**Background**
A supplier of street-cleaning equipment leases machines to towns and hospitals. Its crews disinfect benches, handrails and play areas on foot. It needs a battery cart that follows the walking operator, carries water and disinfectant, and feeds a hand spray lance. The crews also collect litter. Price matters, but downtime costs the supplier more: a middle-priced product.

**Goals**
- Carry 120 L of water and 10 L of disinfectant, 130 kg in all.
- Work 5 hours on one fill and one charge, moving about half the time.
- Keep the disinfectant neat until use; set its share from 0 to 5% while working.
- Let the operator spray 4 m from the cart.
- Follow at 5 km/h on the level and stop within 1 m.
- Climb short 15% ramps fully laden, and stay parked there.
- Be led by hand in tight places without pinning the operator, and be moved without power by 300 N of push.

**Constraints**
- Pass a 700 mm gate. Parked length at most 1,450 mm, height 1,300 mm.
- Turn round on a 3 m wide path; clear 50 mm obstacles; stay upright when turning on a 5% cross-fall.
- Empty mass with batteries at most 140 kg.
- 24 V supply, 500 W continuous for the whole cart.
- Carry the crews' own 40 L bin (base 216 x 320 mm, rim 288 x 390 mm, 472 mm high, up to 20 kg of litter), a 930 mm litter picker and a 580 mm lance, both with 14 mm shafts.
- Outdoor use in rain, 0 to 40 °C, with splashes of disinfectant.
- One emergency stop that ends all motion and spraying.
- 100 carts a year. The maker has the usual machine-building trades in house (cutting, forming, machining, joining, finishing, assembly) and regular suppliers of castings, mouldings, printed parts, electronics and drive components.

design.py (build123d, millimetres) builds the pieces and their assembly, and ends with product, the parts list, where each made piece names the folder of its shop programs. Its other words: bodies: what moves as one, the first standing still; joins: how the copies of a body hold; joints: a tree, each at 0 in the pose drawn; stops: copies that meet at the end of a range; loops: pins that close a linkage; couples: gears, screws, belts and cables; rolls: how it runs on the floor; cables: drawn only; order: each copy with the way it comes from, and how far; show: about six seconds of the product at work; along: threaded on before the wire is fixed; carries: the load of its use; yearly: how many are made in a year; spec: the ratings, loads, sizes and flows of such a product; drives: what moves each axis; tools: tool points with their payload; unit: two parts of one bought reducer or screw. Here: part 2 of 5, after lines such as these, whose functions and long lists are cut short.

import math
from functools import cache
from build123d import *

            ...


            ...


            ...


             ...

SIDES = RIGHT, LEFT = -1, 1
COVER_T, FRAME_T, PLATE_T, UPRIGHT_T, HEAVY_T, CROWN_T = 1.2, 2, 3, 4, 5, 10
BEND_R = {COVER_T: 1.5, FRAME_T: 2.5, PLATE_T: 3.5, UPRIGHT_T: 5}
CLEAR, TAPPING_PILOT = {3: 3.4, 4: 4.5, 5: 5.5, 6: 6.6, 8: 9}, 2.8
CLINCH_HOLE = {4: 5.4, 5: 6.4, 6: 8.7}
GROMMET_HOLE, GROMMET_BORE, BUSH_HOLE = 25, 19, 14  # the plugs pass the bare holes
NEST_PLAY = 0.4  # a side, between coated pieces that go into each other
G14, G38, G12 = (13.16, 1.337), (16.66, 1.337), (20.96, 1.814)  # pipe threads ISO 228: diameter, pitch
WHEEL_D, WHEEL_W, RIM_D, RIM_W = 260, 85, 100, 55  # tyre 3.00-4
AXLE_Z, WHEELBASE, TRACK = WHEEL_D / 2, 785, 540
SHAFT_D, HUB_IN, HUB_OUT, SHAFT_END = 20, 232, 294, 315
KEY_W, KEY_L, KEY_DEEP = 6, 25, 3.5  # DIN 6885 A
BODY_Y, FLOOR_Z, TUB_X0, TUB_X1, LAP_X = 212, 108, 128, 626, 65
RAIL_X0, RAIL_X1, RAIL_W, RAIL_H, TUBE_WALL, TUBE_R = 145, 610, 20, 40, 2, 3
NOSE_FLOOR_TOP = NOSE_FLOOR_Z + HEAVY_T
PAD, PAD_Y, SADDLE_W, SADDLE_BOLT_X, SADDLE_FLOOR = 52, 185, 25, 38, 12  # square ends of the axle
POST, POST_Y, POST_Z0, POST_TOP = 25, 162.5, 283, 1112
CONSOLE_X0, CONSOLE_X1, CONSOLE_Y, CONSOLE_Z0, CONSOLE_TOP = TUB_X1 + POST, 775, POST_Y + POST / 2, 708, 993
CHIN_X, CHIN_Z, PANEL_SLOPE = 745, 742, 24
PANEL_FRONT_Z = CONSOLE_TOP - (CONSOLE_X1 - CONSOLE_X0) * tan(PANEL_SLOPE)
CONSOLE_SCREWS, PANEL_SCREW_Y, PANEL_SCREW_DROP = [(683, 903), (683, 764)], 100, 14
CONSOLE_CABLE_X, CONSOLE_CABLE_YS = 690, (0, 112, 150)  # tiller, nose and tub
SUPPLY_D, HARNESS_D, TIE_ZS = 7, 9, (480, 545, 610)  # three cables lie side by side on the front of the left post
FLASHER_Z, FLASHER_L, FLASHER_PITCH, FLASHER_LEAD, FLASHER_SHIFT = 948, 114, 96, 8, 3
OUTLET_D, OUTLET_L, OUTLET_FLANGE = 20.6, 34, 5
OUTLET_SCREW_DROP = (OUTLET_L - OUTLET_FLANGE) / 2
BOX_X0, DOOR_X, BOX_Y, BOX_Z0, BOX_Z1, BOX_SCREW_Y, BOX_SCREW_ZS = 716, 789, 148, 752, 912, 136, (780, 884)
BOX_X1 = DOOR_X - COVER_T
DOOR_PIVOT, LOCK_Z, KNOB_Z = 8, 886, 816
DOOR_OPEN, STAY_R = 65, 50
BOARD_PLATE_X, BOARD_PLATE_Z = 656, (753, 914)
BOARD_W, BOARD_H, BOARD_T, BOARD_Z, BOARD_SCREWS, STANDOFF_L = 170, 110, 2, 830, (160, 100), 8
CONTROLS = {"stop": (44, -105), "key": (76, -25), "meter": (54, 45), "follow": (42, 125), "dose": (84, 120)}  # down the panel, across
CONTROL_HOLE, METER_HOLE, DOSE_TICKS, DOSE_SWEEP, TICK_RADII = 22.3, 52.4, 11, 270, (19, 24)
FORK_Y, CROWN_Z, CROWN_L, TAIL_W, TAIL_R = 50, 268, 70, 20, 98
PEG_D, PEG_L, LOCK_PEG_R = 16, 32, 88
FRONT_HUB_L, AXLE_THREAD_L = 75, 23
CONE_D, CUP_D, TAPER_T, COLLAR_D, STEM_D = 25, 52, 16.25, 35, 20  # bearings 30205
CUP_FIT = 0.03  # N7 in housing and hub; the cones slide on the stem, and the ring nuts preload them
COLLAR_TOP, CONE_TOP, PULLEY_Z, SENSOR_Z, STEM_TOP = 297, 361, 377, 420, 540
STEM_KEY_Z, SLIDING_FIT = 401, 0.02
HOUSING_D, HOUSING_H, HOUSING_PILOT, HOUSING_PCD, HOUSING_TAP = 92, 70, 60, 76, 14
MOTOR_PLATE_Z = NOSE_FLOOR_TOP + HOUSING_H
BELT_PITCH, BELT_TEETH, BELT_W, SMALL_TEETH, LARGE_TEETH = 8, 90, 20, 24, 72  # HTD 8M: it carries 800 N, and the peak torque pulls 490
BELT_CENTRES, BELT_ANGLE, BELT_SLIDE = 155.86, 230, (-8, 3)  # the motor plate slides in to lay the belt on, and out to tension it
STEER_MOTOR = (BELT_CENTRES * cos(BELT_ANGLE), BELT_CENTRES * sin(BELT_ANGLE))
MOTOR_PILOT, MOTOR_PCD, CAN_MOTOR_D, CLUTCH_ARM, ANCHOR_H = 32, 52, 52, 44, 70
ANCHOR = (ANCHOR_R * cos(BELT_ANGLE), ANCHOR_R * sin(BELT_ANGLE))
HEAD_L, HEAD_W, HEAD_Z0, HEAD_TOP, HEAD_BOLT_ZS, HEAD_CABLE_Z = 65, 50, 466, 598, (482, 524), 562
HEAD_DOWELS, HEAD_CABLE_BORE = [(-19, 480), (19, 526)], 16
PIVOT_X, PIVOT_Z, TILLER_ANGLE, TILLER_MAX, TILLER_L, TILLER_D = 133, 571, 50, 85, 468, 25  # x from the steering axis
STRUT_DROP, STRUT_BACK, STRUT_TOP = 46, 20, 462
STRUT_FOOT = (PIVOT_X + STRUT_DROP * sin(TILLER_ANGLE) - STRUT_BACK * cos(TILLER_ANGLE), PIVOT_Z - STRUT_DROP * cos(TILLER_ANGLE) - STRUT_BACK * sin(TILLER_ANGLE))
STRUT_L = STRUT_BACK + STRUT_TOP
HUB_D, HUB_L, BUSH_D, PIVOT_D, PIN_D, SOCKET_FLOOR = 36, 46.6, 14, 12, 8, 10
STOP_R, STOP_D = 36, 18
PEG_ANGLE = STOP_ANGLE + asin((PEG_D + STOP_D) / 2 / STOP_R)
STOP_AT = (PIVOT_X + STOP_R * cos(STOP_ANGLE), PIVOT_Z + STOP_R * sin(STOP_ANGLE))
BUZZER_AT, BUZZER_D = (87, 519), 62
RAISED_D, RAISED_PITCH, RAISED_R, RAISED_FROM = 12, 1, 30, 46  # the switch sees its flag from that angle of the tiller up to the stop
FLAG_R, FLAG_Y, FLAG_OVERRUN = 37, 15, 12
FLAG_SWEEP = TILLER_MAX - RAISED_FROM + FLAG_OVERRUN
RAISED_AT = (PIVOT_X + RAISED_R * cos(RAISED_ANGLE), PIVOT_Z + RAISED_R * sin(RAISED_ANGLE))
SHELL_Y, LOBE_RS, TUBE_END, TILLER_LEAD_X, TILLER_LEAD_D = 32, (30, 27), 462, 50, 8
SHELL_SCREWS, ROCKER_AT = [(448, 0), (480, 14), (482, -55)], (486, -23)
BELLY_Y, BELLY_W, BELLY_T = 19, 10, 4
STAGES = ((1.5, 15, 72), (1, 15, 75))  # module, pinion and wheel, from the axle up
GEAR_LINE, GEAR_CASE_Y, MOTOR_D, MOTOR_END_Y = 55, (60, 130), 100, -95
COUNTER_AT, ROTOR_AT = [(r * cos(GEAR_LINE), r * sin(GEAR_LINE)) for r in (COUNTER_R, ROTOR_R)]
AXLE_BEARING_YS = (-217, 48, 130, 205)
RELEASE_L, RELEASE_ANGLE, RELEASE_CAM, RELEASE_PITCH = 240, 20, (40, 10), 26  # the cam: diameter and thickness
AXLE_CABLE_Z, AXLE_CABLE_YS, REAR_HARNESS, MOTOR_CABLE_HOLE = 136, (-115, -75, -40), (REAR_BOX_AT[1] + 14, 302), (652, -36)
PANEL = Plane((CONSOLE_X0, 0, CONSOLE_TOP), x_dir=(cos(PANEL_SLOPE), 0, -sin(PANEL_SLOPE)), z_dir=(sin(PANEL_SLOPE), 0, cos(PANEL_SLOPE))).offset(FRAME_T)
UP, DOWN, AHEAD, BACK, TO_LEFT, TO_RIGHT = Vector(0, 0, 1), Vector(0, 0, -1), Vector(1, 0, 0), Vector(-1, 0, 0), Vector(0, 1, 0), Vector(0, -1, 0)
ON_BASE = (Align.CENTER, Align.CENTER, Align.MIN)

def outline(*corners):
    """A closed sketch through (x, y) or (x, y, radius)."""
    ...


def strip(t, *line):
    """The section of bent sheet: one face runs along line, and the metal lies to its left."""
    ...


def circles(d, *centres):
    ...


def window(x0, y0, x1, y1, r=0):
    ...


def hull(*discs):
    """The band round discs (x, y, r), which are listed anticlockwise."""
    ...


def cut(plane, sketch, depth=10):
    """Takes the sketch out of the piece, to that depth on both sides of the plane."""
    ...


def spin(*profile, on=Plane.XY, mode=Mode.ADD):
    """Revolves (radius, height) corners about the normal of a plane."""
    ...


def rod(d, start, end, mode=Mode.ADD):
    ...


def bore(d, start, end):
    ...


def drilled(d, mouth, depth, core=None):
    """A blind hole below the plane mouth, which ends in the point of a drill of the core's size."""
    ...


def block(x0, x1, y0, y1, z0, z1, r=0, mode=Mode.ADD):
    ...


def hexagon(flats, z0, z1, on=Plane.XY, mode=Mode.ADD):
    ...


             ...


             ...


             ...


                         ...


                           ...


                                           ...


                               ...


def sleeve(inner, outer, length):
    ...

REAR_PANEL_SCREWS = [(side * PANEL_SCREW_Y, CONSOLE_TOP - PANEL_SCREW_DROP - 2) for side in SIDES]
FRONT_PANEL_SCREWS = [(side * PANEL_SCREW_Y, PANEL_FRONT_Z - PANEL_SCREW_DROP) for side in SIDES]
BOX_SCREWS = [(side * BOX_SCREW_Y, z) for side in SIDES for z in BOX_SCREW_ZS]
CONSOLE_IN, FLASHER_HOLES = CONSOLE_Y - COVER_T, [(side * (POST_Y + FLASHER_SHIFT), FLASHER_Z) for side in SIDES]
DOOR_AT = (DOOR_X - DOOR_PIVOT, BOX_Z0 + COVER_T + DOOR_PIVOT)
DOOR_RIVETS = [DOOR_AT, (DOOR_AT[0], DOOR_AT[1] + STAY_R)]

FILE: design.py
def make_console_case():
    edge = lambda x: CONSOLE_TOP - (x - CONSOLE_X0) * tan(PANEL_SLOPE)
    x0, x1 = CONSOLE_X0 + 12, CONSOLE_X1 - 4
    with BuildPart() as case:
        extrude(at_z(CONSOLE_Z0) * strip(COVER_T, (CONSOLE_X1, CONSOLE_Y), (CONSOLE_X0, CONSOLE_Y), (CONSOLE_X0, -CONSOLE_Y), (CONSOLE_X1, -CONSOLE_Y)), amount=edge(x0) - CONSOLE_Z0)
        cut(at_y(0), outline((x0, edge(x0)), (x1, edge(x1)), (CONSOLE_X1, PANEL_FRONT_Z - 4), (CONSOLE_X1, CONSOLE_TOP)), BODY_Y)
        cut(at_y(0), outline((CHIN_X, CONSOLE_Z0), (CONSOLE_X1, CONSOLE_Z0), (CONSOLE_X1, CHIN_Z)), BODY_Y)
        cut(at_y(0), circles(CLEAR[5], *CONSOLE_SCREWS), BODY_Y)
        back = at_x(CONSOLE_X0)
        cut(back, circles(CLINCH_HOLE[4], *REAR_PANEL_SCREWS))
        cut(back, circles(FLASHER_LEAD - 1, *FLASHER_HOLES))
    return case.part


def make_console_front():
    with BuildPart() as front:
        extrude(at_y(0) * strip(COVER_T, (CONSOLE_X0 + 3, CONSOLE_Z0), (CHIN_X, CONSOLE_Z0), (CONSOLE_X1, CHIN_Z), (CONSOLE_X1, PANEL_FRONT_Z - 4)), amount=CONSOLE_IN, both=True)
        cut(at_x(CONSOLE_X1), window(-BOX_Y - 0.5, BOX_Z0 - 0.5, BOX_Y + 0.5, BOX_Z1 + 0.5, 1))
        cut(at_x(CONSOLE_X1), circles(CLINCH_HOLE[4], *FRONT_PANEL_SCREWS))
        cut(at_z(CONSOLE_Z0), circles(GROMMET_HOLE, *[(CONSOLE_CABLE_X, y) for y in CONSOLE_CABLE_YS]))
    return front.part


def dose_ticks():
    """The ends of the engraved ticks round the dosing knob, on the panel's plane."""
    x, y = CONTROLS["dose"]
    return [[(x + r * cos(a), y + r * sin(a)) for r in TICK_RADII] for a in (180 - DOSE_SWEEP / 2 + k * DOSE_SWEEP / (DOSE_TICKS - 1) for k in range(DOSE_TICKS))]


def make_control_panel():
    with BuildPart() as panel:
        extrude(at_y(0) * strip(FRAME_T, (CONSOLE_X0, CONSOLE_TOP - 24), (CONSOLE_X0, CONSOLE_TOP), (CONSOLE_X1, PANEL_FRONT_Z), (CONSOLE_X1, PANEL_FRONT_Z - 22)), amount=CONSOLE_Y, both=True)
        for side in SIDES:  # room for the posts
            cut(PANEL, window(-30, side * (POST_Y - POST / 2 - 3), 6, side * BODY_Y), 10)
            cut(at_x(CONSOLE_X0), window(side * (POST_Y - POST / 2 - 3), CONSOLE_TOP - 30, side * BODY_Y, CONSOLE_TOP), 3)
        cut(at_x(CONSOLE_X0), circles(CLEAR[4], *REAR_PANEL_SCREWS), 3)
        cut(at_x(CONSOLE_X1), circles(CLEAR[4], *FRONT_PANEL_SCREWS), 3)
        for name, spot in CONTROLS.items():
            cut(PANEL, circles(METER_HOLE if name == "meter" else CONTROL_HOLE, spot), 4)
        for start, end in dose_ticks():
            cut(PANEL, hull((*start, 0.1), (*end, 0.1)), 0.3)
    return panel.part


def make_board_plate():
    """Carries the controller board and the glove box; only its screws show."""
    half = [(BOX_X0, BOX_SCREW_Y - 8), (BOX_X0, CONSOLE_IN - NEST_PLAY), (BOARD_PLATE_X, CONSOLE_IN - NEST_PLAY)]
    with BuildPart() as plate:
        extrude(at_z(BOARD_PLATE_Z[0]) * strip(COVER_T, *half, *[(x, -y) for x, y in half[::-1]]), amount=BOARD_PLATE_Z[1] - BOARD_PLATE_Z[0])
        cut(at_y(0), circles(CLINCH_HOLE[5], *CONSOLE_SCREWS), BODY_Y)
        cut(at_x(BOX_X0), circles(CLINCH_HOLE[4], *BOX_SCREWS))
        cut(at_x(BOARD_PLATE_X), circles(4.2, *grid((0, BOARD_Z), BOARD_SCREWS)))
    return plate.part


def make_controller_board():
    with BuildPart() as board:
        with BuildSketch():
            Rectangle(BOARD_W, BOARD_H)
            with GridLocations(*BOARD_SCREWS, 2, 2):
                Circle(1.6, mode=Mode.SUBTRACT)
        extrude(amount=BOARD_T)
    return board.part


CAM_GRIP, CAM_T, CAM_W, CAM_L = 16.2, 2, 16, 35  # cam lock 19 x 16


def make_glove_box():
    corner = BEND_R[COVER_T] + COVER_T + 0.3
    with BuildPart() as box:
        extrude(at_z(BOX_Z0 + corner) * strip(COVER_T, (BOX_X1, BOX_Y), (BOX_X0, BOX_Y), (BOX_X0, -BOX_Y), (BOX_X1, -BOX_Y)), amount=BOX_Z1 - BOX_Z0 - 2 * corner)
        extrude(at_y(0) * strip(COVER_T, (BOX_X1, BOX_Z1), (BOX_X0, BOX_Z1), (BOX_X0, BOX_Z0), (BOX_X1, BOX_Z0)), amount=BOX_Y - corner, both=True)
        cut(at_x(BOX_X0), circles(CLEAR[4], *BOX_SCREWS))
        cut(at_y(0), circles(4.2, *DOOR_RIVETS), BODY_Y)
        cut(at_z(BOX_Z1), window(DOOR_X - CAM_GRIP - 7, -28, DOOR_X - CAM_GRIP + 0.6, 28))  # keeper for the lock's cam
    return box.part


DOOR_Y, DOOR_DEEP = BOX_Y - COVER_T - 0.5, 14


def make_door():
    """The glove box's flap, about its pivots; the slots in its wings stop it when it is open."""
    face, back, top = DOOR_PIVOT, DOOR_PIVOT - DOOR_DEEP, BOX_Z1 - COVER_T - 1.5 - DOOR_AT[1]
    wing, slot_r, ends = STAY_R + 9, 2.15, [(0, STAY_R), (-STAY_R * sin(DOOR_OPEN), STAY_R * cos(DOOR_OPEN))]
    with BuildPart() as door:
        extrude(at_z(-5) * strip(COVER_T, (-wing, -DOOR_Y), (face, -DOOR_Y), (face, DOOR_Y), (-wing, DOOR_Y)), amount=top + 5)
        cut(at_y(0), outline((back, top + 1), (back, wing, 4), (-wing, wing, wing - 12), (-wing, -5), (-wing - 1, -5), (-wing - 1, top + 1)), BODY_Y)
        with BuildSketch(Plane.XZ):
            Circle(STAY_R + slot_r)
            Circle(STAY_R - slot_r, mode=Mode.SUBTRACT)
            add(outline((0, 0), *[(2 * x, 2 * z) for x, z in ends]), mode=Mode.INTERSECT)
            add(circles(2 * slot_r, *ends))
        extrude(amount=BODY_Y, both=True, mode=Mode.SUBTRACT)
        block(face - COVER_T, face, 4 - DOOR_Y, DOOR_Y - 4, top, BOX_Z1 - DOOR_AT[1])  # the lip that shuts on the box
        cut(at_y(0), outline((face + 1, 0), (face - 4, 0), (face - 5.5, -5), (face + 1, -5)), BODY_Y)
        cut(at_y(0), circles(2 * slot_r, (0, 0)), BODY_Y)
        cut(at_x(face), circles(CLEAR[4], (0, KNOB_Z - DOOR_AT[1])), 3)
        with BuildSketch(at_x(face)):
            with Locations((0, LOCK_Z - DOOR_AT[1])):
                Circle(9.6)
                Rectangle(16.2, 20, mode=Mode.INTERSECT)
        extrude(amount=3, both=True, mode=Mode.SUBTRACT)
    return door.part


OUTLET_BORE, PORT_CORE, PORT_DEEP, OUTLET_TAP = 4.2, 11.8, 9, 4.6


def make_hose_outlet():
    """Screwed fast in the top of the right post; a G1/4 port at each end."""
    r = OUTLET_D / 2
    with BuildPart() as plug:
        spin((OUTLET_BORE / 2, -OUTLET_L), (r - 1, -OUTLET_L), (r, 1 - OUTLET_L), (r, 0), (POST / 2 + 1, 0), (POST / 2 + 1, OUTLET_FLANGE - 1), (POST / 2, OUTLET_FLANGE), (OUTLET_BORE / 2, OUTLET_FLANGE))
        for mouth in (at_z(OUTLET_FLANGE), Plane((0, 0, -OUTLET_L), z_dir=DOWN)):
            drilled(G14[0], mouth, PORT_DEEP, PORT_CORE)
        drilled(3, Plane((-r, 0, -OUTLET_SCREW_DROP), z_dir=BACK), OUTLET_TAP, 2.5)
    return plug.part


# ---------------------------------------------------------------- steering

def make_fork_crown():
    x, y, tail = CROWN_L / 2 + 4, FORK_Y + HEAVY_T + 6, TAIL_W / 2
    with BuildPart() as crown:
        extrude(outline((x, -y, 8), (x, y, 8), (-x, y, 8), (-x, tail, 10), (-TAIL_R, tail, 4), (-TAIL_R, -tail, 4), (-x, -tail, 10), (-x, -y, 8)), amount=CROWN_T)
        cut(at_z(0), circles(CONE_D + 0.3, (0, 0)))
    return crown.part


def make_fork_leg():
    with BuildPart() as leg:
        with BuildSketch():
            Circle(24)
            Polygon((24, 0), (CROWN_L / 2, CROWN_Z - AXLE_Z), (-CROWN_L / 2, CROWN_Z - AXLE_Z), (-24, 0), align=None)
            Circle(SHAFT_D / 2 + 0.25, mode=Mode.SUBTRACT)
        extrude(amount=HEAVY_T)
    return leg.part


STEM_RELIEF = (CONE_TOP - 1, CONE_TOP + 2, 22.6)  # under the M25 x 1.5 thread, where the support washer lies
SEAT_R, SHANK_R = (CONE_D - SLIDING_FIT) / 2, (STEM_D - SLIDING_FIT) / 2
STEM_PROFILE = [(CONE_D / 2 - 1, CROWN_Z), (CONE_D / 2, CROWN_Z + 1), (CONE_D / 2, CROWN_Z + CROWN_T), (COLLAR_D / 2, CROWN_Z + CROWN_T), (COLLAR_D / 2, COLLAR_TOP - 1), (COLLAR_D / 2 - 1, COLLAR_TOP),
                (SEAT_R, COLLAR_TOP), (SEAT_R, STEM_RELIEF[0]), (STEM_RELIEF[2] / 2, STEM_RELIEF[0]), (STEM_RELIEF[2] / 2, STEM_RELIEF[1]), (SEAT_R, STEM_RELIEF[1]),
                (SEAT_R, PULLEY_Z - 1), (SEAT_R - 1, PULLEY_Z), (SHANK_R, PULLEY_Z), (SHANK_R, STEM_TOP - 1), (SHANK_R - 1, STEM_TOP)]
CROSS_HOLE = 8.1


def make_stem():
    with BuildPart() as stem:
        spin((0, CROWN_Z), *STEM_PROFILE, (0, STEM_TOP))
        cut(at_x(STEM_D / 2), hull(*[(0, z, KEY_W / 2) for z in pair(STEM_KEY_Z, KEY_L - KEY_W)]), KEY_DEEP)
        cut(at_y(0), circles(CROSS_HOLE, *[(0, z) for z in HEAD_BOLT_ZS]), STEM_D)
    return stem.part


CUP_SEATS = (COLLAR_TOP + TAPER_T - NOSE_FLOOR_TOP, CONE_TOP - TAPER_T - NOSE_FLOOR_TOP)
HOUSING_BORE = 46


def make_bearing_housing():
    r, cup, (low, high) = HOUSING_D / 2, (CUP_D - CUP_FIT) / 2, CUP_SEATS
    with BuildPart() as housing:
        spin((cup + 0.5, -HEAVY_T), (HOUSING_PILOT / 2 - 0.5, -HEAVY_T), (HOUSING_PILOT / 2, 0.5 - HEAVY_T), (HOUSING_PILOT / 2, 0), (r, 0), (r, HOUSING_H - 1), (r - 1, HOUSING_H), (cup + 0.5, HOUSING_H),
             (cup, HOUSING_H - 0.5), (cup, high), (HOUSING_BORE / 2, high), (HOUSING_BORE / 2, low), (cup, low), (cup, 0.5 - HEAVY_T))
        for x, y in ring_of(HOUSING_PCD):
            drilled(8, Plane((x, y, 0), z_dir=(0, 0, -1)), HOUSING_TAP + 4, 6.8)
            drilled(6, Plane((x, y, HOUSING_H)), HOUSING_TAP, 5)
    return housing.part


MOTOR_SCREWS = ring_of(MOTOR_PCD, BELT_ANGLE, STEER_MOTOR)


def make_motor_plate():
    with BuildPart() as plate:
        extrude(hull((0, 0, HOUSING_D / 2 + 4), (*STEER_MOTOR, 36)), amount=HEAVY_T)
        cut(at_z(0), belt_slot(0, 0, SUPPORT_WASHER[1] + 2, -1))
        for x, y in ring_of(HOUSING_PCD):
            cut(at_z(0), belt_slot(x, y, CLEAR[6], -1))
        cut(at_z(0), circles(CLEAR[6], ANCHOR))
        cut(at_z(0), circles(MOTOR_PILOT + 0.3, STEER_MOTOR))
        cut(at_z(0), circles(CLEAR[5], *MOTOR_SCREWS))
    return plate.part


AXLE_SHOULDER = FORK_Y + HEAVY_T - 1


def make_front_axle():
    end = AXLE_SHOULDER + AXLE_THREAD_L
    half = [(SHAFT_D / 2 - 0.01, AXLE_SHOULDER - 1), (SHAFT_D / 2 - 1, AXLE_SHOULDER), (4.7, AXLE_SHOULDER), (4.7, AXLE_SHOULDER + 3), (6, AXLE_SHOULDER + 3), (6, end - 1.2), (4.8, end), (0, end)]
    with BuildPart() as axle:
        spin(*half, *[(r, -z) for r, z in half[::-1]])
    return axle.part


WHEEL_SPACER, STRUT_SPACER = (SHAFT_D + 0.5, 27, FORK_Y - FRONT_HUB_L / 2), (PIN_D + 0.3, 14, HEAD_W / 2 - 5.5)


def make_wheel_spacer(): return sleeve(*WHEEL_SPACER)
def make_strut_spacer(): return sleeve(*STRUT_SPACER)


HEAD_CORNER, HEAD_LEAD_IN, HEAD_DRAIN_D, HEAD_DRAIN_Z = 6, 1, 4, STEM_TOP + 2.5
HEAD_SEAT, HEAD_CORE, DOWEL_FIT = STEM_TOP - HEAD_Z0, STEM_D - 0.5, 0.02  # the head stops on the stem's end; the dowels are tight in it and slip into the cheeks


def make_steering_head():
    with BuildPart() as head:
        block(-HEAD_L / 2, HEAD_L / 2, -HEAD_W / 2, HEAD_W / 2, 0, HEAD_TOP - HEAD_Z0)
        chamfer(head.edges().filter_by(Axis.Z), HEAD_CORNER / 2)
        spin((0, 0), (STEM_D / 2 + HEAD_LEAD_IN, 0), (STEM_D / 2, HEAD_LEAD_IN), (STEM_D / 2, HEAD_SEAT - 0.5), (HEAD_CORE / 2, HEAD_SEAT - 0.5), (HEAD_CORE / 2, HEAD_SEAT), (0, HEAD_SEAT), mode=Mode.SUBTRACT)
        bore(HEAD_CABLE_BORE, (0, 0, 0), (0, 0, HEAD_TOP - HEAD_Z0))
        cut(at_y(0), circles(PIN_D - DOWEL_FIT, *[(x, z - HEAD_Z0) for x, z in HEAD_DOWELS]), HEAD_W)
        cut(at_y(0), circles(CROSS_HOLE, *[(0, z - HEAD_Z0) for z in HEAD_BOLT_ZS]), HEAD_W)
        bore(BUSH_HOLE, (-HEAD_L / 2, 0, HEAD_CABLE_Z - HEAD_Z0), (0, 0, HEAD_CABLE_Z - HEAD_Z0))
        bore(HEAD_DRAIN_D, (HEAD_L / 2, 0, HEAD_DRAIN_Z - HEAD_Z0), (0, 0, HEAD_DRAIN_Z - HEAD_Z0))  # lets the rain out
    return head.part


CHEEK_PINS = [((PIVOT_X, PIVOT_Z), PIVOT_D), (STOP_AT, PIVOT_D), (STRUT_FOOT, PIN_D)]
CHEEK_REAMED = CHEEK_PINS + [(HEAD_DOWELS[1], PIN_D + DOWEL_FIT)]
REAR_DOWEL_HOLE = 8.2  # the front dowel places a cheek, the rear one only keeps it from turning


def cheek_plate(d, spot):
    """The hole of that diameter takes the buzzer or the switch."""
    low, rear = HEAD_Z0 + 2, 4 - HEAD_L / 2
    with BuildPart() as cheek:
        extrude(outline((rear, low, 6), (PIVOT_X + 12, low, 10), (STRUT_FOOT[0] + 17, STRUT_FOOT[1], 25), (PIVOT_X + 18, PIVOT_Z + 14, 20), (STOP_AT[0] + 4, STOP_AT[1] + 16, 12), (STOP_AT[0] - 16, STOP_AT[1] + 6, 10),
                        (PIVOT_X - 34, BUZZER_AT[1] + 28, 15), (BUZZER_AT[0] - 22, BUZZER_AT[1] + 28, 15), (BUZZER_AT[0] - 40, low + 42, 8), (-rear + 4, low + 42, 5), (-rear, HEAD_BOLT_ZS[1] + 14, 6), (rear, HEAD_BOLT_ZS[1] + 14, 6)), amount=HEAVY_T)
        cut(at_z(0), circles(CLEAR[8] - 0.6, *[(0, z) for z in HEAD_BOLT_ZS]))
        for centre, size in [*CHEEK_REAMED, (HEAD_DOWELS[0], REAR_DOWEL_HOLE), (spot, d)]:
            cut(at_z(0), circles(size, centre))
    return cheek.part


def make_tiller_cheek(): return cheek_plate(CLEAR[6], BUZZER_AT)
def make_switch_cheek(): return cheek_plate(RAISED_D, RAISED_AT)  # tapped M12 x 1


CIRCLIPS = {PIVOT_D: (11.5, 1.1, 1), PIN_D: (7.6, 0.9, 0.8)}  # DIN 471: groove's diameter and width, ring's thickness
CLIP_Y, PIN_END, PIN_PLAY = HEAD_W / 2 + HEAVY_T + 0.4, HEAD_W / 2 + HEAVY_T + 4, 0.04


def clipped_pin(d):
    r, (root, width, _) = (d - PIN_PLAY) / 2, CIRCLIPS[d]
    half = [(r, CLIP_Y), (root / 2, CLIP_Y), (root / 2, CLIP_Y + width), (r, CLIP_Y + width), (r, PIN_END - 0.6), (r - 0.6, PIN_END), (0, PIN_END)]
    with BuildPart() as pin:
        spin(*half, *[(r, -z) for r, z in half[::-1]])
    return pin.part


def make_pivot_pin(): return clipped_pin(PIVOT_D)
def make_strut_pin(): return clipped_pin(PIN_D)


def make_tiller_hub():
    """Its bore is the z axis; the tube leaves along x."""
    with BuildPart() as hub:
        Cylinder(HUB_D / 2, HUB_L)
        chamfer(hub.edges().filter_by(GeomType.CIRCLE), 1)
        Cylinder(BUSH_D / 2, HUB_L, mode=Mode.SUBTRACT)
        for d, angle in ((TILLER_D, 0), (PEG_D, PEG_ANGLE)):
            way = Vector(cos(angle), sin(angle), 0)
            bore(d, way * SOCKET_FLOOR, way * HUB_D)
    return hub.part


def make_stop_peg():
    with BuildPart() as peg:
        Cylinder(PEG_D / 2, PEG_L, align=ON_BASE)
    return peg.part


def make_switch_flag():
    """A sector on the tiller's hub that covers the face of the proximity switch"""
    with BuildPart() as flag:
        with BuildSketch():
            Circle(FLAG_R)
            Polygon((0, 0), (2 * FLAG_R, 0), (2 * FLAG_R * cos(FLAG_SWEEP), 2 * FLAG_R * sin(FLAG_SWEEP)), align=None, mode=Mode.INTERSECT)
            Circle(HUB_D / 2, mode=Mode.SUBTRACT)
            fillet(vertices().sort_by_distance((0, 0, 0))[-2:], 2)
        extrude(amount=PLATE_T)
    return flag.part


def make_tiller_tube():
    with BuildPart() as tube:
        rod(TILLER_D, (SOCKET_FLOOR, 0, 0), (TUBE_END, 0, 0))
        bore(TILLER_D - 2 * TUBE_WALL, (SOCKET_FLOOR, 0, 0), (TUBE_END, 0, 0))
        cut(at_y(0), circles(CLEAR[5], SHELL_SCREWS[0]), TILLER_D)
        bore(TILLER_LEAD_D, (TILLER_LEAD_X, 0, 0), (TILLER_LEAD_X, -TILLER_D, 0))
    return tube.part


ROCKER_BODY, SHELL_SEAT, EYE_PIN_L, WAIST_R = (22, 26, 22), 21, 40, 30


def lobes(proud=0):
    """The head's outline, or a line that far outside it: two round lobes and the waist between them."""
    upper, lower = LOBE_RS[0] + WAIST_R, LOBE_RS[1] + WAIST_R
    drop = (upper ** 2 - lower ** 2 + STRUT_DROP ** 2) / (2 * STRUT_DROP)
    waists = [(x, -drop) for x in pair(TILLER_L, 2 * math.sqrt(upper ** 2 - drop ** 2))]
    with BuildSketch() as shape:
        add(outline((TILLER_L, 0), waists[0], (TILLER_L, -STRUT_DROP), waists[1]))
        add(circles(2 * (WAIST_R - proud), *waists), mode=Mode.SUBTRACT)
        add(circles(2 * (LOBE_RS[0] + proud), (TILLER_L, 0)))
        add(circles(2 * (LOBE_RS[1] + proud), (TILLER_L, -STRUT_DROP)))
    return shape.sketch


def belly_lead(side):
    """From the back of a belly strip to the rocker's side."""
    return Vector(TILLER_L + LOBE_RS[0], side * BELLY_Y, 0), Vector(ROCKER_AT[0] - 10, side * ROCKER_BODY[1] / 2, ROCKER_AT[1] + 4)


def head_shell(side):
    """One half of the tiller's head, in the tiller's frame."""
    x, z = ROCKER_AT
    with BuildPart() as shell:
        with BuildSketch(Plane.XZ):
            add(lobes())
        extrude(amount=SHELL_Y)
        fillet(shell.faces().sort_by(Axis.Y)[0].edges(), 7)
        bore(TILLER_D + 0.3, (TILLER_L - 50, 0, 0), (TUBE_END, 0, 0))
        bore(32, (TILLER_L - 50, 0, -STRUT_DROP), (STRUT_TOP - 14, 0, -STRUT_DROP))
        cut(at_y(0), hull((STRUT_TOP - 20, -STRUT_DROP, 10), (STRUT_TOP, -STRUT_DROP, 10)), 5.3)
        cut(at_y(0), circles(PIN_D + 0.2, (STRUT_TOP, -STRUT_DROP)), EYE_PIN_L / 2 + 0.2)
        cut(at_y(0), window(x - ROCKER_BODY[0], z - ROCKER_BODY[2] / 2 - 0.1, x + 20, z + ROCKER_BODY[2] / 2 + 0.1), ROCKER_BODY[1] / 2 + 0.1)
        cut(at_y(0), window(x - ROCKER_BODY[0], z - ROCKER_BODY[2] / 2 - 0.1, x - ROCKER_BODY[0] + 3.2, z + ROCKER_BODY[2] / 2 + 0.1), ROCKER_BODY[1] / 2 + 3.1)
        cut(at_y(0), window(TUBE_END - 12, z - 5, x - 10, 5), 4)  # way for the cable
        start, end = belly_lead(RIGHT)
        bore(4, start + (start - end) / 4, end + (end - start) / 3)
        cut(at_y(0), circles(CLEAR[5], *SHELL_SCREWS), SHELL_Y)
        for spot in SHELL_SCREWS:
            seat = Plane((spot[0], -SHELL_SEAT, spot[1]), x_dir=(1, 0, 0), z_dir=(0, -1, 0))
            if side == RIGHT:
                bore(10, seat.origin, seat.offset(SHELL_Y).origin)
            else:
                hexagon(8.3, 0, SHELL_Y, seat, Mode.SUBTRACT)
        if side == LEFT:
            mirror(about=Plane.XZ, mode=Mode.REPLACE)
    return shell.part


def make_right_head_shell(): return head_shell(RIGHT)
def make_left_head_shell(): return head_shell(LEFT)


def make_release_lever():
    """Reaches back from the brake's cam to under the carrier's edge; pressed down, it frees the wheels"""
    with BuildPart() as lever:
        extrude(hull((0, 0, RELEASE_CAM[0] / 2 + 2), (-RELEASE_L, 0, 9)), amount=HEAVY_T)
        cut(at_z(0), circles(CLEAR[6], *[(x, 0) for x in pair(0, RELEASE_PITCH)]))
    return lever.part


# ---------------------------------------------------------------- standard parts

BUTTON_HEADS = {4: (7.6, 2.2, 2.5), 5: (9.5, 2.75, 3), 6: (10.5, 3.3, 4), 8: (14, 4.4, 5)}  # ISO 7380: diameter, height, key
CAP_HEADS = {5: (8.5, 5, 4), 6: (10, 6, 5), 8: (13, 8, 6)}  # ISO 4762
BOLT_HEADS = {5: (8, 3.5), 8: (13, 5.3)}  # ISO 4017: flats, height
LOCK_NUTS = {4: (7, 3.2, 5), 5: (8, 4.7, 6.2), 6: (10, 5.2, 7), 8: (13, 6.8, 9.2), 12: (18, 10.8, 14.4)}  # ISO 10511: flats, thread, height
CLINCH_NUTS = {4: (7.9, 2), 5: (8.7, 2), 6: (11, 4)}
WHEEL_WASHER, SUPPORT_WASHER, PANEL_NUT, RING_NUT = (13, 30, 6), (25, 35, 2), (22, 28, 3.5), (25, 33, 4)  # bore, diameter, thickness
WAVE_WASHER = (12.5, 19, 0.9)  # pressed from 1.6 to 0.7 between cheek and bush; its waves are left out
BALL_BEARING = (SHAFT_D, 42, 12)  # 6004


@cache
def make_button_screw(d, length):
    head, high, key = BUTTON_HEADS[d]
    with BuildPart() as screw:
        spin((0, -length), (d / 2, -length), (d / 2, 0), (head / 2, 0), (head / 2, high, 0.8 * high), (0, high))
        hexagon(key, 0.4 * high, high, mode=Mode.SUBTRACT)
    return screw.part


@cache
def make_cap_screw(d, length):
    head, high, key = CAP_HEADS[d]
    with BuildPart() as screw:
        spin((0, -length), (d / 2, -length), (d / 2, 0), (head / 2, 0), (head / 2, high), (0, high))
        hexagon(key, 0.4 * high, high, mode=Mode.SUBTRACT)
    return screw.part


def pan_head(head, high, *shank):
    with BuildPart() as screw:
        spin(*shank, (head / 2, 0), (head / 2, high, high / 2), (0, high))
        for x, y in ((head / 4, 0.35), (0.35, head / 4)):
            block(-x, x, -y, y, 0.4 * high, high, mode=Mode.SUBTRACT)
    return screw.part


def make_pan_screw(d, length): return pan_head(5.6, 2.4, (0, -length), (d / 2, -length), (d / 2, 0))
def make_tapping_screw(d, length): return pan_head(6.6, 2.9, (0, -length), (0.1 * d, -length), (d / 2, 0.8 * d - length), (d / 2, 0))


@cache
def make_bolt(d, length):
    with BuildPart() as bolt:
        rod(d, (0, 0, -length), (0, 0, 0))
        hexagon(BOLT_HEADS[d][0], 0, BOLT_HEADS[d][1])
    return bolt.part


def make_nut(d):
    flats, high, _ = LOCK_NUTS[d]
    with BuildPart() as nut:
        hexagon(flats, 0, high)
        bore(d, (0, 0, 0), (0, 0, high))
    return nut.part


def make_set_screw(d, length):
    with BuildPart() as screw:
        rod(d, (0, 0, -length), (0, 0, 0))
        hexagon(d / 2, -d / 2, 0, mode=Mode.SUBTRACT)
    return screw.part


@cache
def make_lock_nut(d):
    flats, thread, high = LOCK_NUTS[d]
    with BuildPart() as nut:
        hexagon(flats, 0, thread)
        spin((0, thread), (flats / 2 - 0.2, thread), (flats / 2 - 0.2, high, 1), (0, high))
        bore(d, (0, 0, 0), (0, 0, high))
    return nut.part


@cache
def make_clinch_nut(d):
    body, high = CLINCH_NUTS[d]
    with BuildPart() as nut:
        spin((d / 2, -0.9), (CLINCH_HOLE[d] / 2, -0.9), (CLINCH_HOLE[d] / 2, 0), (body / 2, 0), (body / 2, high), (d / 2, high))
    return nut.part


def make_clinch_stud():
    with BuildPart() as stud:
        spin((0, 0), (2.5, 0), (2.5, 11.4), (1.9, 12), (0, 12))
    return stud.part


def make_clinch_standoff(): return sleeve(3, 4.2, STANDOFF_L)
def make_wave_washer(): return sleeve(*WAVE_WASHER)
def make_wheel_washer(): return sleeve(*WHEEL_WASHER)
def make_support_washer(): return sleeve(*SUPPORT_WASHER)
def make_bearing_inner_ring(): return sleeve(BALL_BEARING[0], 27, BALL_BEARING[2])
def make_bearing_outer_ring(): return sleeve(27.6, *BALL_BEARING[1:])
def make_stop_sleeve(): return sleeve(PIVOT_D, STOP_D, HEAD_W - 1)


def slotted_nut(bore_d, outer, thick, slots):
    with BuildPart() as nut:
        add(sleeve(bore_d, outer, thick))
        with PolarLocations(outer / 2, slots):
            Box(3, 3, 2 * thick, mode=Mode.SUBTRACT)
    return nut.part


def make_panel_nut(): return slotted_nut(*PANEL_NUT, 2)
def make_ring_nut(): return slotted_nut(*RING_NUT, 6)


def make_dowel(length):
    with BuildPart() as pin:
        rod(PIN_D, (0, 0, 0), (0, 0, length))
        chamfer(pin.edges().filter_by(GeomType.CIRCLE), 0.8)
    return pin.part


def make_rivet():
    with BuildPart() as rivet:
        spin((0, -5.4), (3.5, -5.4, 2.3), (3.5, -3), (2, -3), (2, 0), (3.5, 0), (3.5, 2.4, 2.3), (0, 2.4))
    return rivet.part


def make_circlip(d):
    root, _, thick = CIRCLIPS[d]
    with BuildPart() as clip:
        add(sleeve(root, root + 3.6, thick))
        block(root / 2 + 0.4, root / 2 + 3.2, -3.4, 3.4, 0, thick, 1)
        block(0, root, -0.6, 0.6, 0, thick, mode=Mode.SUBTRACT)
    return clip.part


def make_key(wide, long):
    with BuildPart() as key:
        extrude(hull(*[(x, 0, wide / 2) for x in pair(0, long - wide)]), amount=wide)
    return key.part


def make_bush():
    with BuildPart() as bush:
        spin((PIVOT_D / 2 + 0.02, -11), (BUSH_D / 2 + 0.02, -11), (BUSH_D / 2 + 0.02, 0), (10, 0), (10, 1), (PIVOT_D / 2 + 0.02, 1))
    return bush.part


@cache
def make_grommet(panel):  # its membrane is left out
    """Slit, so that it goes round the cable once the plug has passed the hole; a cone leads its lip in."""
    r, inner, flange, lip = GROMMET_HOLE / 2, GROMMET_BORE / 2, GROMMET_HOLE / 2 + 2.5, 0.8
    with BuildPart() as grommet:
        spin((inner, -panel - 3), (r - 0.3, -panel - 3), (r + lip, -panel - 1), (r + lip, -panel), (r, -panel), (r, 0), (flange, 0, 0.8), (flange, 2, 0.8), (inner, 2))
    return grommet.part


@cache
def make_cable_bush(hole, length=3):  # its snap fingers are left out
    with BuildPart() as bush:
        spin((hole / 2 - 1.5, -length), (hole / 2 + 0.02, -length), (hole / 2 + 0.02, 0), (hole / 2 + 1, 0), (hole / 2 + 1, 1.5), (hole / 2 - 1.5, 1.5, 1))
    return bush.part


@cache
def make_tube_plug(w, h, wall):  # the ribs that grip the tube are left out
    with BuildPart() as plug:
        block(-w / 2, w / 2, -h / 2, h / 2, 0, 4, TUBE_R)
        fillet(plug.edges().group_by(Axis.Z)[-1], 2)
        block(wall - w / 2, w / 2 - wall, wall - h / 2, h / 2 - wall, -13, 0, TUBE_R - wall)
        block(wall + 1.6 - w / 2, w / 2 - wall - 1.6, wall + 1.6 - h / 2, h / 2 - wall - 1.6, -13, 0, mode=Mode.SUBTRACT)
    return plug.part

def make_cable_tie():
    """Round the left post and the cables on its front."""
    half, front, thick = POST / 2, POST / 2 + HARNESS_D + 0.2, 1.3
    with BuildPart() as tie:
        block(-half - thick, front + thick, -half - thick, half + thick, -2.4, 2.4, TUBE_R + thick)
        block(-4, 4, half + 0.5, half + 6.1, -3.95, 3.95, 1.5)
        block(-half, front, -half, half, -4, 4, TUBE_R, Mode.SUBTRACT)
    return tie.part


def make_post_liner():  # the ribs that grip the tube are left out
    inner = POST / 2 - TUBE_WALL
    with BuildPart() as liner:
        block(-POST / 2, POST / 2, -POST / 2, POST / 2, -1.5, 0, TUBE_R)
        block(-inner, inner, -inner, inner, 0, 8, TUBE_R - TUBE_WALL)
        block(1 - inner, inner - 1, 1 - inner, inner - 1, -1.5, 8, 1, Mode.SUBTRACT)
    return liner.part


# ---------------------------------------------------------------- wheels and transaxle

@cache
def make_tyre():
    r, half, bead = WHEEL_D / 2, WHEEL_W / 2, RIM_D / 2
    side = [(bead, RIM_W / 2), (bead + 10, RIM_W / 2), (bead + 26, half, 24), (r, half, 36)]
    with BuildPart() as tyre:
        spin(*side, *[(c[0], -c[1], *c[2:]) for c in side[::-1]])
        for z, floor in ((-20, r - 6), (-7, r - 3), (7, r - 3), (20, r - 6)):  # tread grooves
            spin((floor, z - 1.3), (r + 1, z - 1.3), (r + 1, z + 1.3), (floor, z + 1.3), mode=Mode.SUBTRACT)
    return tyre.part


def rim(hub_d, z0, z1):
    """Two pressed halves bolted together on a hub; the tyre's middle is z = 0."""
    bead, half = RIM_D / 2, RIM_W / 2
    side = [(hub_d / 2 - 1, 2), (bead - 2, 2, 4), (bead - 2, half + 2, 3), (bead + 9, half + 2), (bead + 9, half), (bead, half)]
    with BuildPart() as wheel:
        spin(*side, *[(c[0], -c[1], *c[2:]) for c in side[::-1]])
        rod(hub_d, (0, 0, z0), (0, 0, z1))
        for x, y in ring_of(72):
            hexagon(13, -8, 8, Plane((x, y, 0)))
    return wheel.part


def make_rear_rim():
    z0, z1 = HUB_IN - TRACK / 2, HUB_OUT - TRACK / 2
    with BuildPart() as wheel:
        add(rim(36, z0, z1))
        bore(SHAFT_D + 0.04, (0, 0, z0), (0, 0, z1))
        block(0, SHAFT_D / 2 + 2.8, -KEY_W / 2 - 0.02, KEY_W / 2 + 0.02, z0, z1, mode=Mode.SUBTRACT)
    return wheel.part


def make_front_rim():
    end, (_, seat, wide) = FRONT_HUB_L / 2, BALL_BEARING
    with BuildPart() as wheel:
        add(rim(seat + 6, -end, end))
        bore(seat - 5, (0, 0, -end), (0, 0, end))
        for way in SIDES:
            bore(seat - CUP_FIT, (0, 0, way * (end - wide)), (0, 0, way * end))
    return wheel.part


def make_hub_tube(): return sleeve(SHAFT_D + 0.3, 25, FRONT_HUB_L - 2 * BALL_BEARING[2])


TUBE_END_Y, CROWN_WHEEL_Y, SECOND_STAGE_Y, SPIDER_Y, BRAKE_L, ENCODER_L = 225, (66, 80), (100, 110), 95, 36, 14
KEY_Y = (HUB_IN + HUB_OUT) / 2


def along_y(d, centre, y0, y1, mode=Mode.ADD): rod(d, (centre[0], y0, centre[1]), (centre[0], y1, centre[1]), mode)
def gear_d(stage, which): return STAGES[stage][0] * STAGES[stage][which] - 0.3


def make_axle_housing():
    near, far = GEAR_CASE_Y
    case = lambda wall: hull((0, 0, 62 - wall), (*ROTOR_AT, MOTOR_D / 2 + 2 - wall))
    with BuildPart() as housing:
        along_y(50, (0, 0), -TUBE_END_Y, TUBE_END_Y)
        for side in SIDES:
            extrude(at_y(side * PAD_Y) * window(-PAD / 2, -PAD / 2, PAD / 2, PAD / 2, 3), amount=SADDLE_W / 2 + 5, both=True)
        extrude(at_y(far) * case(0), amount=far - near)
        extrude(at_y(far - 4) * case(4), amount=far - near - 8, mode=Mode.SUBTRACT)
        along_y(35, (0, 0), -TUBE_END_Y, TUBE_END_Y, Mode.SUBTRACT)
        for y in AXLE_BEARING_YS:
            along_y(BALL_BEARING[1], (0, 0), y, y + BALL_BEARING[2], Mode.SUBTRACT)
        along_y(12.1, COUNTER_AT, near + 1, far - 1, Mode.SUBTRACT)
        along_y(11.1, ROTOR_AT, near, far, Mode.SUBTRACT)
    return housing.part


def lip_seal(shaft, seat, squeeze=0):
    r, rim = shaft / 2, seat / 2
    with BuildPart() as seal:
        spin((r + 1, 0), (rim, 0), (rim, 7), (rim - 2, 7), (rim - 2, 2), (r + 2.5, 2), (r + 2.5, 6), (r - squeeze, 6), (r - squeeze, 4))
    return seal.part


def make_axle_seal(): return lip_seal(SHAFT_D, 35, 0.8)


def half_shaft(side):
    gear = SPIDER_Y + side * 6
    with BuildPart() as shaft:
        along_y(32, (0, 0), gear, gear + side * 7)
        along_y(SHAFT_D, (0, 0), gear, side * (HUB_OUT - 1))
        along_y(26, (0, 0), side * (TUBE_END_Y + 1), side * HUB_IN)
        along_y(12, (0, 0), side * (HUB_OUT - 1), side * SHAFT_END)
        cut(Plane((0, side * KEY_Y, SHAFT_D / 2)), hull(*[(0, y, KEY_W / 2) for y in pair(0, KEY_L - KEY_W)]), KEY_DEEP)
    return shaft.part


def make_right_half_shaft(): return half_shaft(RIGHT)
def make_left_half_shaft(): return half_shaft(LEFT)


def make_differential():
    end = GEAR_CASE_Y[1] - 4.2
    with BuildPart() as cage:
        along_y(gear_d(0, 2), (0, 0), *CROWN_WHEEL_Y)
        along_y(52, (0, 0), GEAR_CASE_Y[0] + 4.2, end)
        along_y(SHAFT_D + 0.1, (0, 0), 0, end, Mode.SUBTRACT)
        along_y(44, (0, 0), *pair(SPIDER_Y, 26.4), Mode.SUBTRACT)
        rod(10, (-24, SPIDER_Y, 0), (24, SPIDER_Y, 0))
        for way in SIDES:  # the planet gears
            rod(22, (way * 16.3, SPIDER_Y, 0), (way * 21, SPIDER_Y, 0))
    return cage.part


def make_countershaft():
    with BuildPart() as shaft:
        along_y(12, COUNTER_AT, GEAR_CASE_Y[0] + 1.1, GEAR_CASE_Y[1] - 1.1)
        along_y(gear_d(0, 1), COUNTER_AT, *CROWN_WHEEL_Y)
        along_y(gear_d(1, 2), COUNTER_AT, *SECOND_STAGE_Y)
    return shaft.part


GLAND_WAY, GLAND_R = Vector(sin(30), 0, -cos(30)), MOTOR_D / 2 + 6


def make_traction_stator():
    middle = Vector(ROTOR_AT[0], AXLE_CABLE_YS[2], ROTOR_AT[1])
    with BuildPart() as stator:
        along_y(MOTOR_D, ROTOR_AT, MOTOR_END_Y, GEAR_CASE_Y[0])
        rod(20, middle, middle + GLAND_WAY * GLAND_R)
        along_y(71, ROTOR_AT, MOTOR_END_Y + 11.8, GEAR_CASE_Y[0] - 11.8, Mode.SUBTRACT)
        along_y(11.1, ROTOR_AT, MOTOR_END_Y, GEAR_CASE_Y[0], Mode.SUBTRACT)
    return stator.part


def make_traction_rotor():
    with BuildPart() as rotor:
        along_y(11, ROTOR_AT, MOTOR_END_Y - BRAKE_L + 8, GEAR_CASE_Y[1] + ENCODER_L - 6)
        along_y(70, ROTOR_AT, MOTOR_END_Y + 42, GEAR_CASE_Y[0] - 22)
        along_y(32, ROTOR_AT, MOTOR_END_Y + 12, GEAR_CASE_Y[0] - 12)
        along_y(gear_d(1, 1), ROTOR_AT, *SECOND_STAGE_Y)
        along_y(66, ROTOR_AT, MOTOR_END_Y - 10, MOTOR_END_Y - 4)  # the brake's disc
    return rotor.part


def make_parking_brake():
    with BuildPart() as brake:
        along_y(87, ROTOR_AT, MOTOR_END_Y - BRAKE_L, MOTOR_END_Y)
        along_y(68, ROTOR_AT, MOTOR_END_Y - 10.2, MOTOR_END_Y - 3.8, Mode.SUBTRACT)
        along_y(24, ROTOR_AT, MOTOR_END_Y - BRAKE_L + 4, MOTOR_END_Y, Mode.SUBTRACT)
        along_y(12.06, ROTOR_AT, MOTOR_END_Y - BRAKE_L, MOTOR_END_Y, Mode.SUBTRACT)
    return brake.part


def make_release_cam():
    """Its face is z = 0. Turned, it draws the armature off the disc and opens the drive inhibit switch; it has a detent at each end."""
    d, thick = RELEASE_CAM
    with BuildPart() as cam:
        spin((0, -thick - 6.1), (10, -thick - 6.1), (10, -thick - 4.1), (6, -thick - 4.1), (6, -thick), (d / 2, -thick), (d / 2, 0), (0, 0))
        cut(at_z(0), circles(6, *[(x, 0) for x in pair(0, RELEASE_PITCH)]), thick)
    return cam.part


def make_motor_encoder():
    y = GEAR_CASE_Y[1]
    with BuildPart() as encoder:
        along_y(50, ROTOR_AT, y, y + ENCODER_L)
        along_y(13, ROTOR_AT, y, y + ENCODER_L - 5, Mode.SUBTRACT)
    return encoder.part


# ---------------------------------------------------------------- steering drive

def raceway(z): return 20.45 + z * tan(13.9)


def make_bearing_cup():
    with BuildPart() as cup:
        spin((raceway(0) + 0.04, 0), (CUP_D / 2, 0, 1), (CUP_D / 2, 13), (raceway(13) + 0.04, 13))
    return cup.part


def make_bearing_cone():
    with BuildPart() as cone:
        spin((CONE_D / 2, 1.25), (17, 1.25), (raceway(2), 2), (raceway(13), 13), (18.5, 14), (18.5, TAPER_T), (CONE_D / 2, TAPER_T, 1))
    return cone.part


def make_stem_seal(): return lip_seal(COLLAR_D, CUP_D)


def make_v_ring():
    with BuildPart() as ring:
        spin((STEM_D / 2 - 0.4, 2.5), (13.5, -0.8), (15, 0.6), (12.4, 3), (14, 3.6), (13, 7), (STEM_D / 2 - 0.4, 7))
    return ring.part


GEARBOX_D, GEARBOX_L, CAN_MOTOR_L, MOTOR_SHAFT_D, MOTOR_SHAFT_L = 63, 68, 92, 14, 40
MOTOR_KEY, MOTOR_KEY_FLOOR, MOTOR_KEY_Z = (5, 32), 4, 22  # DIN 6885 A


def make_steering_gearbox():
    with BuildPart() as gearbox:
        spin((0, -GEARBOX_L), (GEARBOX_D / 2, -GEARBOX_L), (GEARBOX_D / 2, 0), (MOTOR_PILOT / 2, 0), (MOTOR_PILOT / 2, 4), (MOTOR_SHAFT_D / 2 + 0.03, 4), (MOTOR_SHAFT_D / 2 + 0.03, -10.1), (0, -10.1))
        cut(at_z(0), circles(5, *ring_of(MOTOR_PCD)), 10)
    return gearbox.part


def make_steering_motor():
    end = -GEARBOX_L - CAN_MOTOR_L
    with BuildPart() as motor:
        spin((0, end - 2), (8, end - 2), (8, end), (CAN_MOTOR_D / 2, end, 1.5), (CAN_MOTOR_D / 2, -GEARBOX_L), (0, -GEARBOX_L))
    return motor.part


def make_steering_motor_shaft():
    with BuildPart() as shaft:
        rod(MOTOR_SHAFT_D, (0, 0, -10), (0, 0, MOTOR_SHAFT_L))
        cut(at_x(MOTOR_SHAFT_D / 2), hull(*[(0, z, MOTOR_KEY[0] / 2) for z in pair(MOTOR_KEY_Z, MOTOR_KEY[1] - MOTOR_KEY[0])]), MOTOR_SHAFT_D / 2 - MOTOR_KEY_FLOOR)
    return shaft.part


BELT_LAND, BELT_BACK, BELT_TOOTH = 0.69, 1.55, [(0.96, 3.17), (1.76, 2.61), (2.37, 1.56), (2.9, 0)]  # HTD 8M
PULLEY_GROOVE = [(1.1, 3.45), (2.4, 2.25), (3.1, 0.15)]
PULLEY_W, PULLEY_FLANGE, PULLEY_RIM, PULLEY_WEB, PULLEY_HOLES, LARGE_HUB = 28, 2, 10, 6, (32, 46), (45, 10)  # holes: diameter, radius; hub: diameter, height
CLUTCH_D, CLUTCH_SLEEVE, CLUTCH_COLLAR, CLUTCH_TEETH_H, ARM_T = 62, 22, (31, 8), 9, 2
ANCHOR_TOP = MOTOR_PLATE_Z + HEAVY_T + ANCHOR_H
CLUTCH_H, CLUTCH_GAP_Z = ANCHOR_TOP + ARM_T - PULLEY_Z, PULLEY_W + CLUTCH_TEETH_H  # from the pulley's underside


def pitch_r(teeth): return teeth * BELT_PITCH / (2 * math.pi)


def toothed(teeth):
    r, groove = pitch_r(teeth) - BELT_LAND, [(-u, deep) for u, deep in PULLEY_GROOVE[::-1]] + PULLEY_GROOVE
    return outline(*[((r - deep) * cos(a) - u * sin(a), (r - deep) * sin(a) + u * cos(a)) for a in range(0, 360, 360 // teeth) for u, deep in groove])


def keyed_bore(shaft, key, beyond, z0, z1):
    bore(shaft, (0, 0, z0), (0, 0, z1))
    block(0, shaft / 2 + beyond, *pair(0, key + 0.04), z0, z1, mode=Mode.SUBTRACT)


def make_large_pulley():
    """It has no flanges, so the belt slides on; a driver reaches the motor plate's screws through its web. The keyway and the set screw lie toward +x."""
    rim, (hub, high), (hole, reach) = pitch_r(LARGE_TEETH) - PULLEY_RIM, LARGE_HUB, PULLEY_HOLES
    with BuildPart() as wheel:
        extrude(toothed(LARGE_TEETH), amount=PULLEY_W)
        for z in (0, PULLEY_W):
            cut(at_z(z), circles(2 * rim, (0, 0)), (PULLEY_W - PULLEY_WEB) / 2)
        cut(at_z(0), circles(hole, *ring_of(2 * reach)), PULLEY_W)
        rod(hub, (0, 0, 0), (0, 0, PULLEY_W + high))
        keyed_bore(STEM_D, KEY_W, 2.8, 0, PULLEY_W + high)
        bore(6, (0, 0, PULLEY_W + high / 2), (hub, 0, PULLEY_W + high / 2))
    return wheel.part


def make_small_pulley():
    """Runs free on the clutch's hub until the coil draws its face teeth in."""
    flange = 2 * (pitch_r(SMALL_TEETH) - BELT_LAND + PULLEY_FLANGE)
    with BuildPart() as wheel:
        extrude(toothed(SMALL_TEETH), amount=PULLEY_W)
        for z in (0, PULLEY_W - PULLEY_FLANGE):
            rod(flange, (0, 0, z), (0, 0, z + PULLEY_FLANGE))
        bore(CLUTCH_SLEEVE, (0, 0, 0), (0, 0, PULLEY_W))
    return wheel.part


def make_clutch_hub():
    """The clutch stands closed, as in follow mode, and its teeth are left out"""
    collar, low = CLUTCH_COLLAR
    with BuildPart() as hub:
        rod(collar, (0, 0, -low), (0, 0, 0))
        rod(CLUTCH_SLEEVE, (0, 0, 0), (0, 0, CLUTCH_H + 2))
        rod(CLUTCH_D, (0, 0, PULLEY_W), (0, 0, CLUTCH_GAP_Z))
        rod(CLUTCH_SLEEVE + 6, (0, 0, CLUTCH_H + 0.2), (0, 0, CLUTCH_H + 2))
        keyed_bore(MOTOR_SHAFT_D, MOTOR_KEY[0], 2.3, -low, CLUTCH_H + 2)
        bore(5, (0, 0, -low / 2), (collar, 0, -low / 2))
    return hub.part


def make_clutch_coil():
    """Its torque arm points along x."""
    with BuildPart() as coil:
        rod(CLUTCH_D, (0, 0, CLUTCH_GAP_Z + 0.2), (0, 0, CLUTCH_H))
        extrude(at_z(CLUTCH_H - ARM_T) * hull((0, 0, 20), (CLUTCH_ARM, 0, 8)), amount=ARM_T)
        cut(at_z(CLUTCH_H), circles(CLUTCH_SLEEVE + 0.06, (0, 0)), CLUTCH_H)
        cut(at_z(CLUTCH_H), circles(CLEAR[6], (CLUTCH_ARM, 0)))
    return coil.part


def make_belt():
    """The large pulley is at the origin, the small one on +x."""
    r1, r2 = pitch_r(LARGE_TEETH), pitch_r(SMALL_TEETH)
    lean = asin((r1 - r2) / BELT_CENTRES)
    wrap, run = r1 * math.radians(90 + lean), BELT_CENTRES * cos(lean)

    def spot(s, out):
        if s < wrap:
            return -(r1 + out) * math.cos(s / r1), (r1 + out) * math.sin(s / r1)
        if s < wrap + run:
            return (r1 + out) * sin(lean) + (s - wrap) * cos(lean), (r1 + out) * cos(lean) - (s - wrap) * sin(lean)
        turn = 90 - lean - math.degrees((s - wrap - run) / r2)
        return BELT_CENTRES + (r2 + out) * cos(turn), (r2 + out) * sin(turn)

    tooth = [(-u, deep) for u, deep in BELT_TOOTH[::-1]] + BELT_TOOTH
    half = [spot(s, -BELT_LAND - deep) for k in range(BELT_TEETH // 2 + 1) for u, deep in tooth if 0 < (s := k * BELT_PITCH + u) < BELT_TEETH * BELT_PITCH / 2]
    with BuildPart() as belt:
        extrude(hull((0, 0, r1 + BELT_BACK), (BELT_CENTRES, 0, r2 + BELT_BACK)), amount=BELT_W / 2, both=True)
        cut(at_z(0), outline(*[(x, -y) for x, y in half], *half[::-1]), BELT_W)
    return belt.part


SENSOR_HUB_Z, SENSOR_TOP = PULLEY_Z + PULLEY_W + LARGE_HUB[1], ANCHOR_TOP + 2 * ARM_T
SENSOR_SET_Z = SENSOR_HUB_Z + 3


def make_angle_sensor():
    with BuildPart() as sensor:
        rod(58, (0, 0, SENSOR_Z + 1.5), (0, 0, SENSOR_TOP))
        extrude(at_z(SENSOR_TOP - ARM_T) * hull((0, 0, 20), (*ANCHOR, 10)), amount=ARM_T)
        bore(32.2, (0, 0, SENSOR_Z), (0, 0, SENSOR_TOP))
        cut(at_z(SENSOR_TOP), belt_slot(*ANCHOR, CLEAR[6]))
    return sensor.part


def make_angle_sensor_hub():
    with BuildPart() as hub:
        spin((STEM_D / 2, SENSOR_HUB_Z), (18, SENSOR_HUB_Z), (18, SENSOR_Z + 1.3), (16, SENSOR_Z + 1.3), (16, SENSOR_TOP + 0.2), (18, SENSOR_TOP + 0.2), (18, SENSOR_TOP + 2), (STEM_D / 2, SENSOR_TOP + 2))
        bore(4, (0, 0, SENSOR_SET_Z), (20, 0, SENSOR_SET_Z))
    return hub.part


def make_sensor_post():
    with BuildPart() as post:
        hexagon(10, 0, ANCHOR_H, Plane.XY.rotated((0, 0, 30)))
        for z, way in ((0, 1), (ANCHOR_H, -1)):
            bore(6, (0, 0, z), (0, 0, z + way * 14))
    return post.part


# ---------------------------------------------------------------- tiller's units

STRUT_ROD, STRUT_TUBE, STRUT_MOUTH, EYE_T = 10, 28, 110, 10


def eye(x):
    extrude(at_y(0) * circles(16, (x, 0)), amount=EYE_T / 2, both=True)
    cut(at_y(0), circles(PIN_D + 0.05, (x, 0)))


def make_strut_rod():
    with BuildPart() as rod_end:
        rod(STRUT_ROD - 1, (0, 0, 0), (12, 0, 0))
        rod(STRUT_ROD, (12, 0, 0), (STRUT_MOUTH + 50, 0, 0))
        rod(24, (STRUT_MOUTH + 38, 0, 0), (STRUT_MOUTH + 50, 0, 0))
        eye(0)
    return rod_end.part


def make_strut_tube():
    end = STRUT_L - 16
    with BuildPart() as tube:
        spin((STRUT_ROD / 2 + 0.02, STRUT_MOUTH), (STRUT_TUBE / 2 + 2, STRUT_MOUTH, 2), (STRUT_TUBE / 2 + 2, STRUT_MOUTH + 80), (STRUT_TUBE / 2, STRUT_MOUTH + 84), (STRUT_TUBE / 2, end, 4), (0, end),
             (0, STRUT_MOUTH + 100), (12.02, STRUT_MOUTH + 100), (12.02, STRUT_MOUTH + 8), (STRUT_ROD / 2 + 0.02, STRUT_MOUTH + 8), on=Plane.YZ)
        rod(STRUT_ROD - 1, (end, 0, 0), (STRUT_L, 0, 0))
        eye(STRUT_L)
    return tube.part


def make_rocker_body():
    deep, wide, high = ROCKER_BODY
    with BuildPart() as body:
        block(-deep, 4, -wide / 2, wide / 2, -high / 2, high / 2)
        block(-deep, 3 - deep, -wide / 2 - 3, wide / 2 + 3, -high / 2, high / 2)
        block(-7, 4, -9.2, 9.2, -high / 2, high / 2, mode=Mode.SUBTRACT)
        along_y(4.1, (0, 0), -wide / 2, wide / 2, Mode.SUBTRACT)
    return body.part


def make_rocker():
    with BuildPart() as paddle:
        extrude(at_y(0) * hull((0, 0, 6), (8, 0, 2.5)), amount=9, both=True)
        along_y(4, (0, 0), -12, 12)
    return paddle.part


def make_belly_strip():
    with BuildPart() as edge:
        with BuildSketch(Plane.XZ):
            add(lobes(BELLY_T))
            add(lobes(), mode=Mode.SUBTRACT)
            add(window(TILLER_L, -2 * STRUT_DROP, TILLER_L + STRUT_DROP, STRUT_DROP), mode=Mode.INTERSECT)
        extrude(amount=BELLY_W / 2, both=True)
    return edge.part


RAISED_L, RAISED_GAP, THIN_NUT = 40, 1.5, (18, 6)


def make_raised_switch():
    """Its sensing face is z = 0."""
    with BuildPart() as switch:
        spin((0, 0), (RAISED_D / 2, 0), (RAISED_D / 2, RAISED_L - 4), (4, RAISED_L - 4), (4, RAISED_L), (0, RAISED_L))
    return switch.part


def make_thin_nut():
    with BuildPart() as nut:
        hexagon(THIN_NUT[0], 0, THIN_NUT[1])
        bore(RAISED_D, (0, 0, 0), (0, 0, THIN_NUT[1]))
    return nut.part


def make_buzzer():
    with BuildPart() as buzzer:
        spin((0, -14), (3, -14), (3, 0), (BUZZER_D / 2, 0), (BUZZER_D / 2, 16, 3), (BUZZER_D / 2 - 6, 16), (BUZZER_D / 2 - 7, 14), (4, 14), (4, 10), (0, 10))
    return buzzer.part


# ---------------------------------------------------------------- liquid path

ELBOWS = {"tank": (G12, 9, 12, 19, 30, 23, 21), "pressure": (G38, 8, 8, 16, 23.5, 18.5, 15), "outlet": (G14, 7, 8, 15.5, 23.5, 18.5, 15)}  # thread, its length, tube, height, reach, depth, body
STRAIGHTS = {"riser": (G14, 7, 8, 21, 18.5, 16), "feed": (G38, 8, 12, 28, 23, 22), "wall": (G12, 15, 12, 28, 23, 27)}  # thread, its length, tube, height, depth, flats
MALE_L, FEMALE_L, STRAIGHT_DEEP = 9, 9.5, STRAIGHTS["riser"][4]
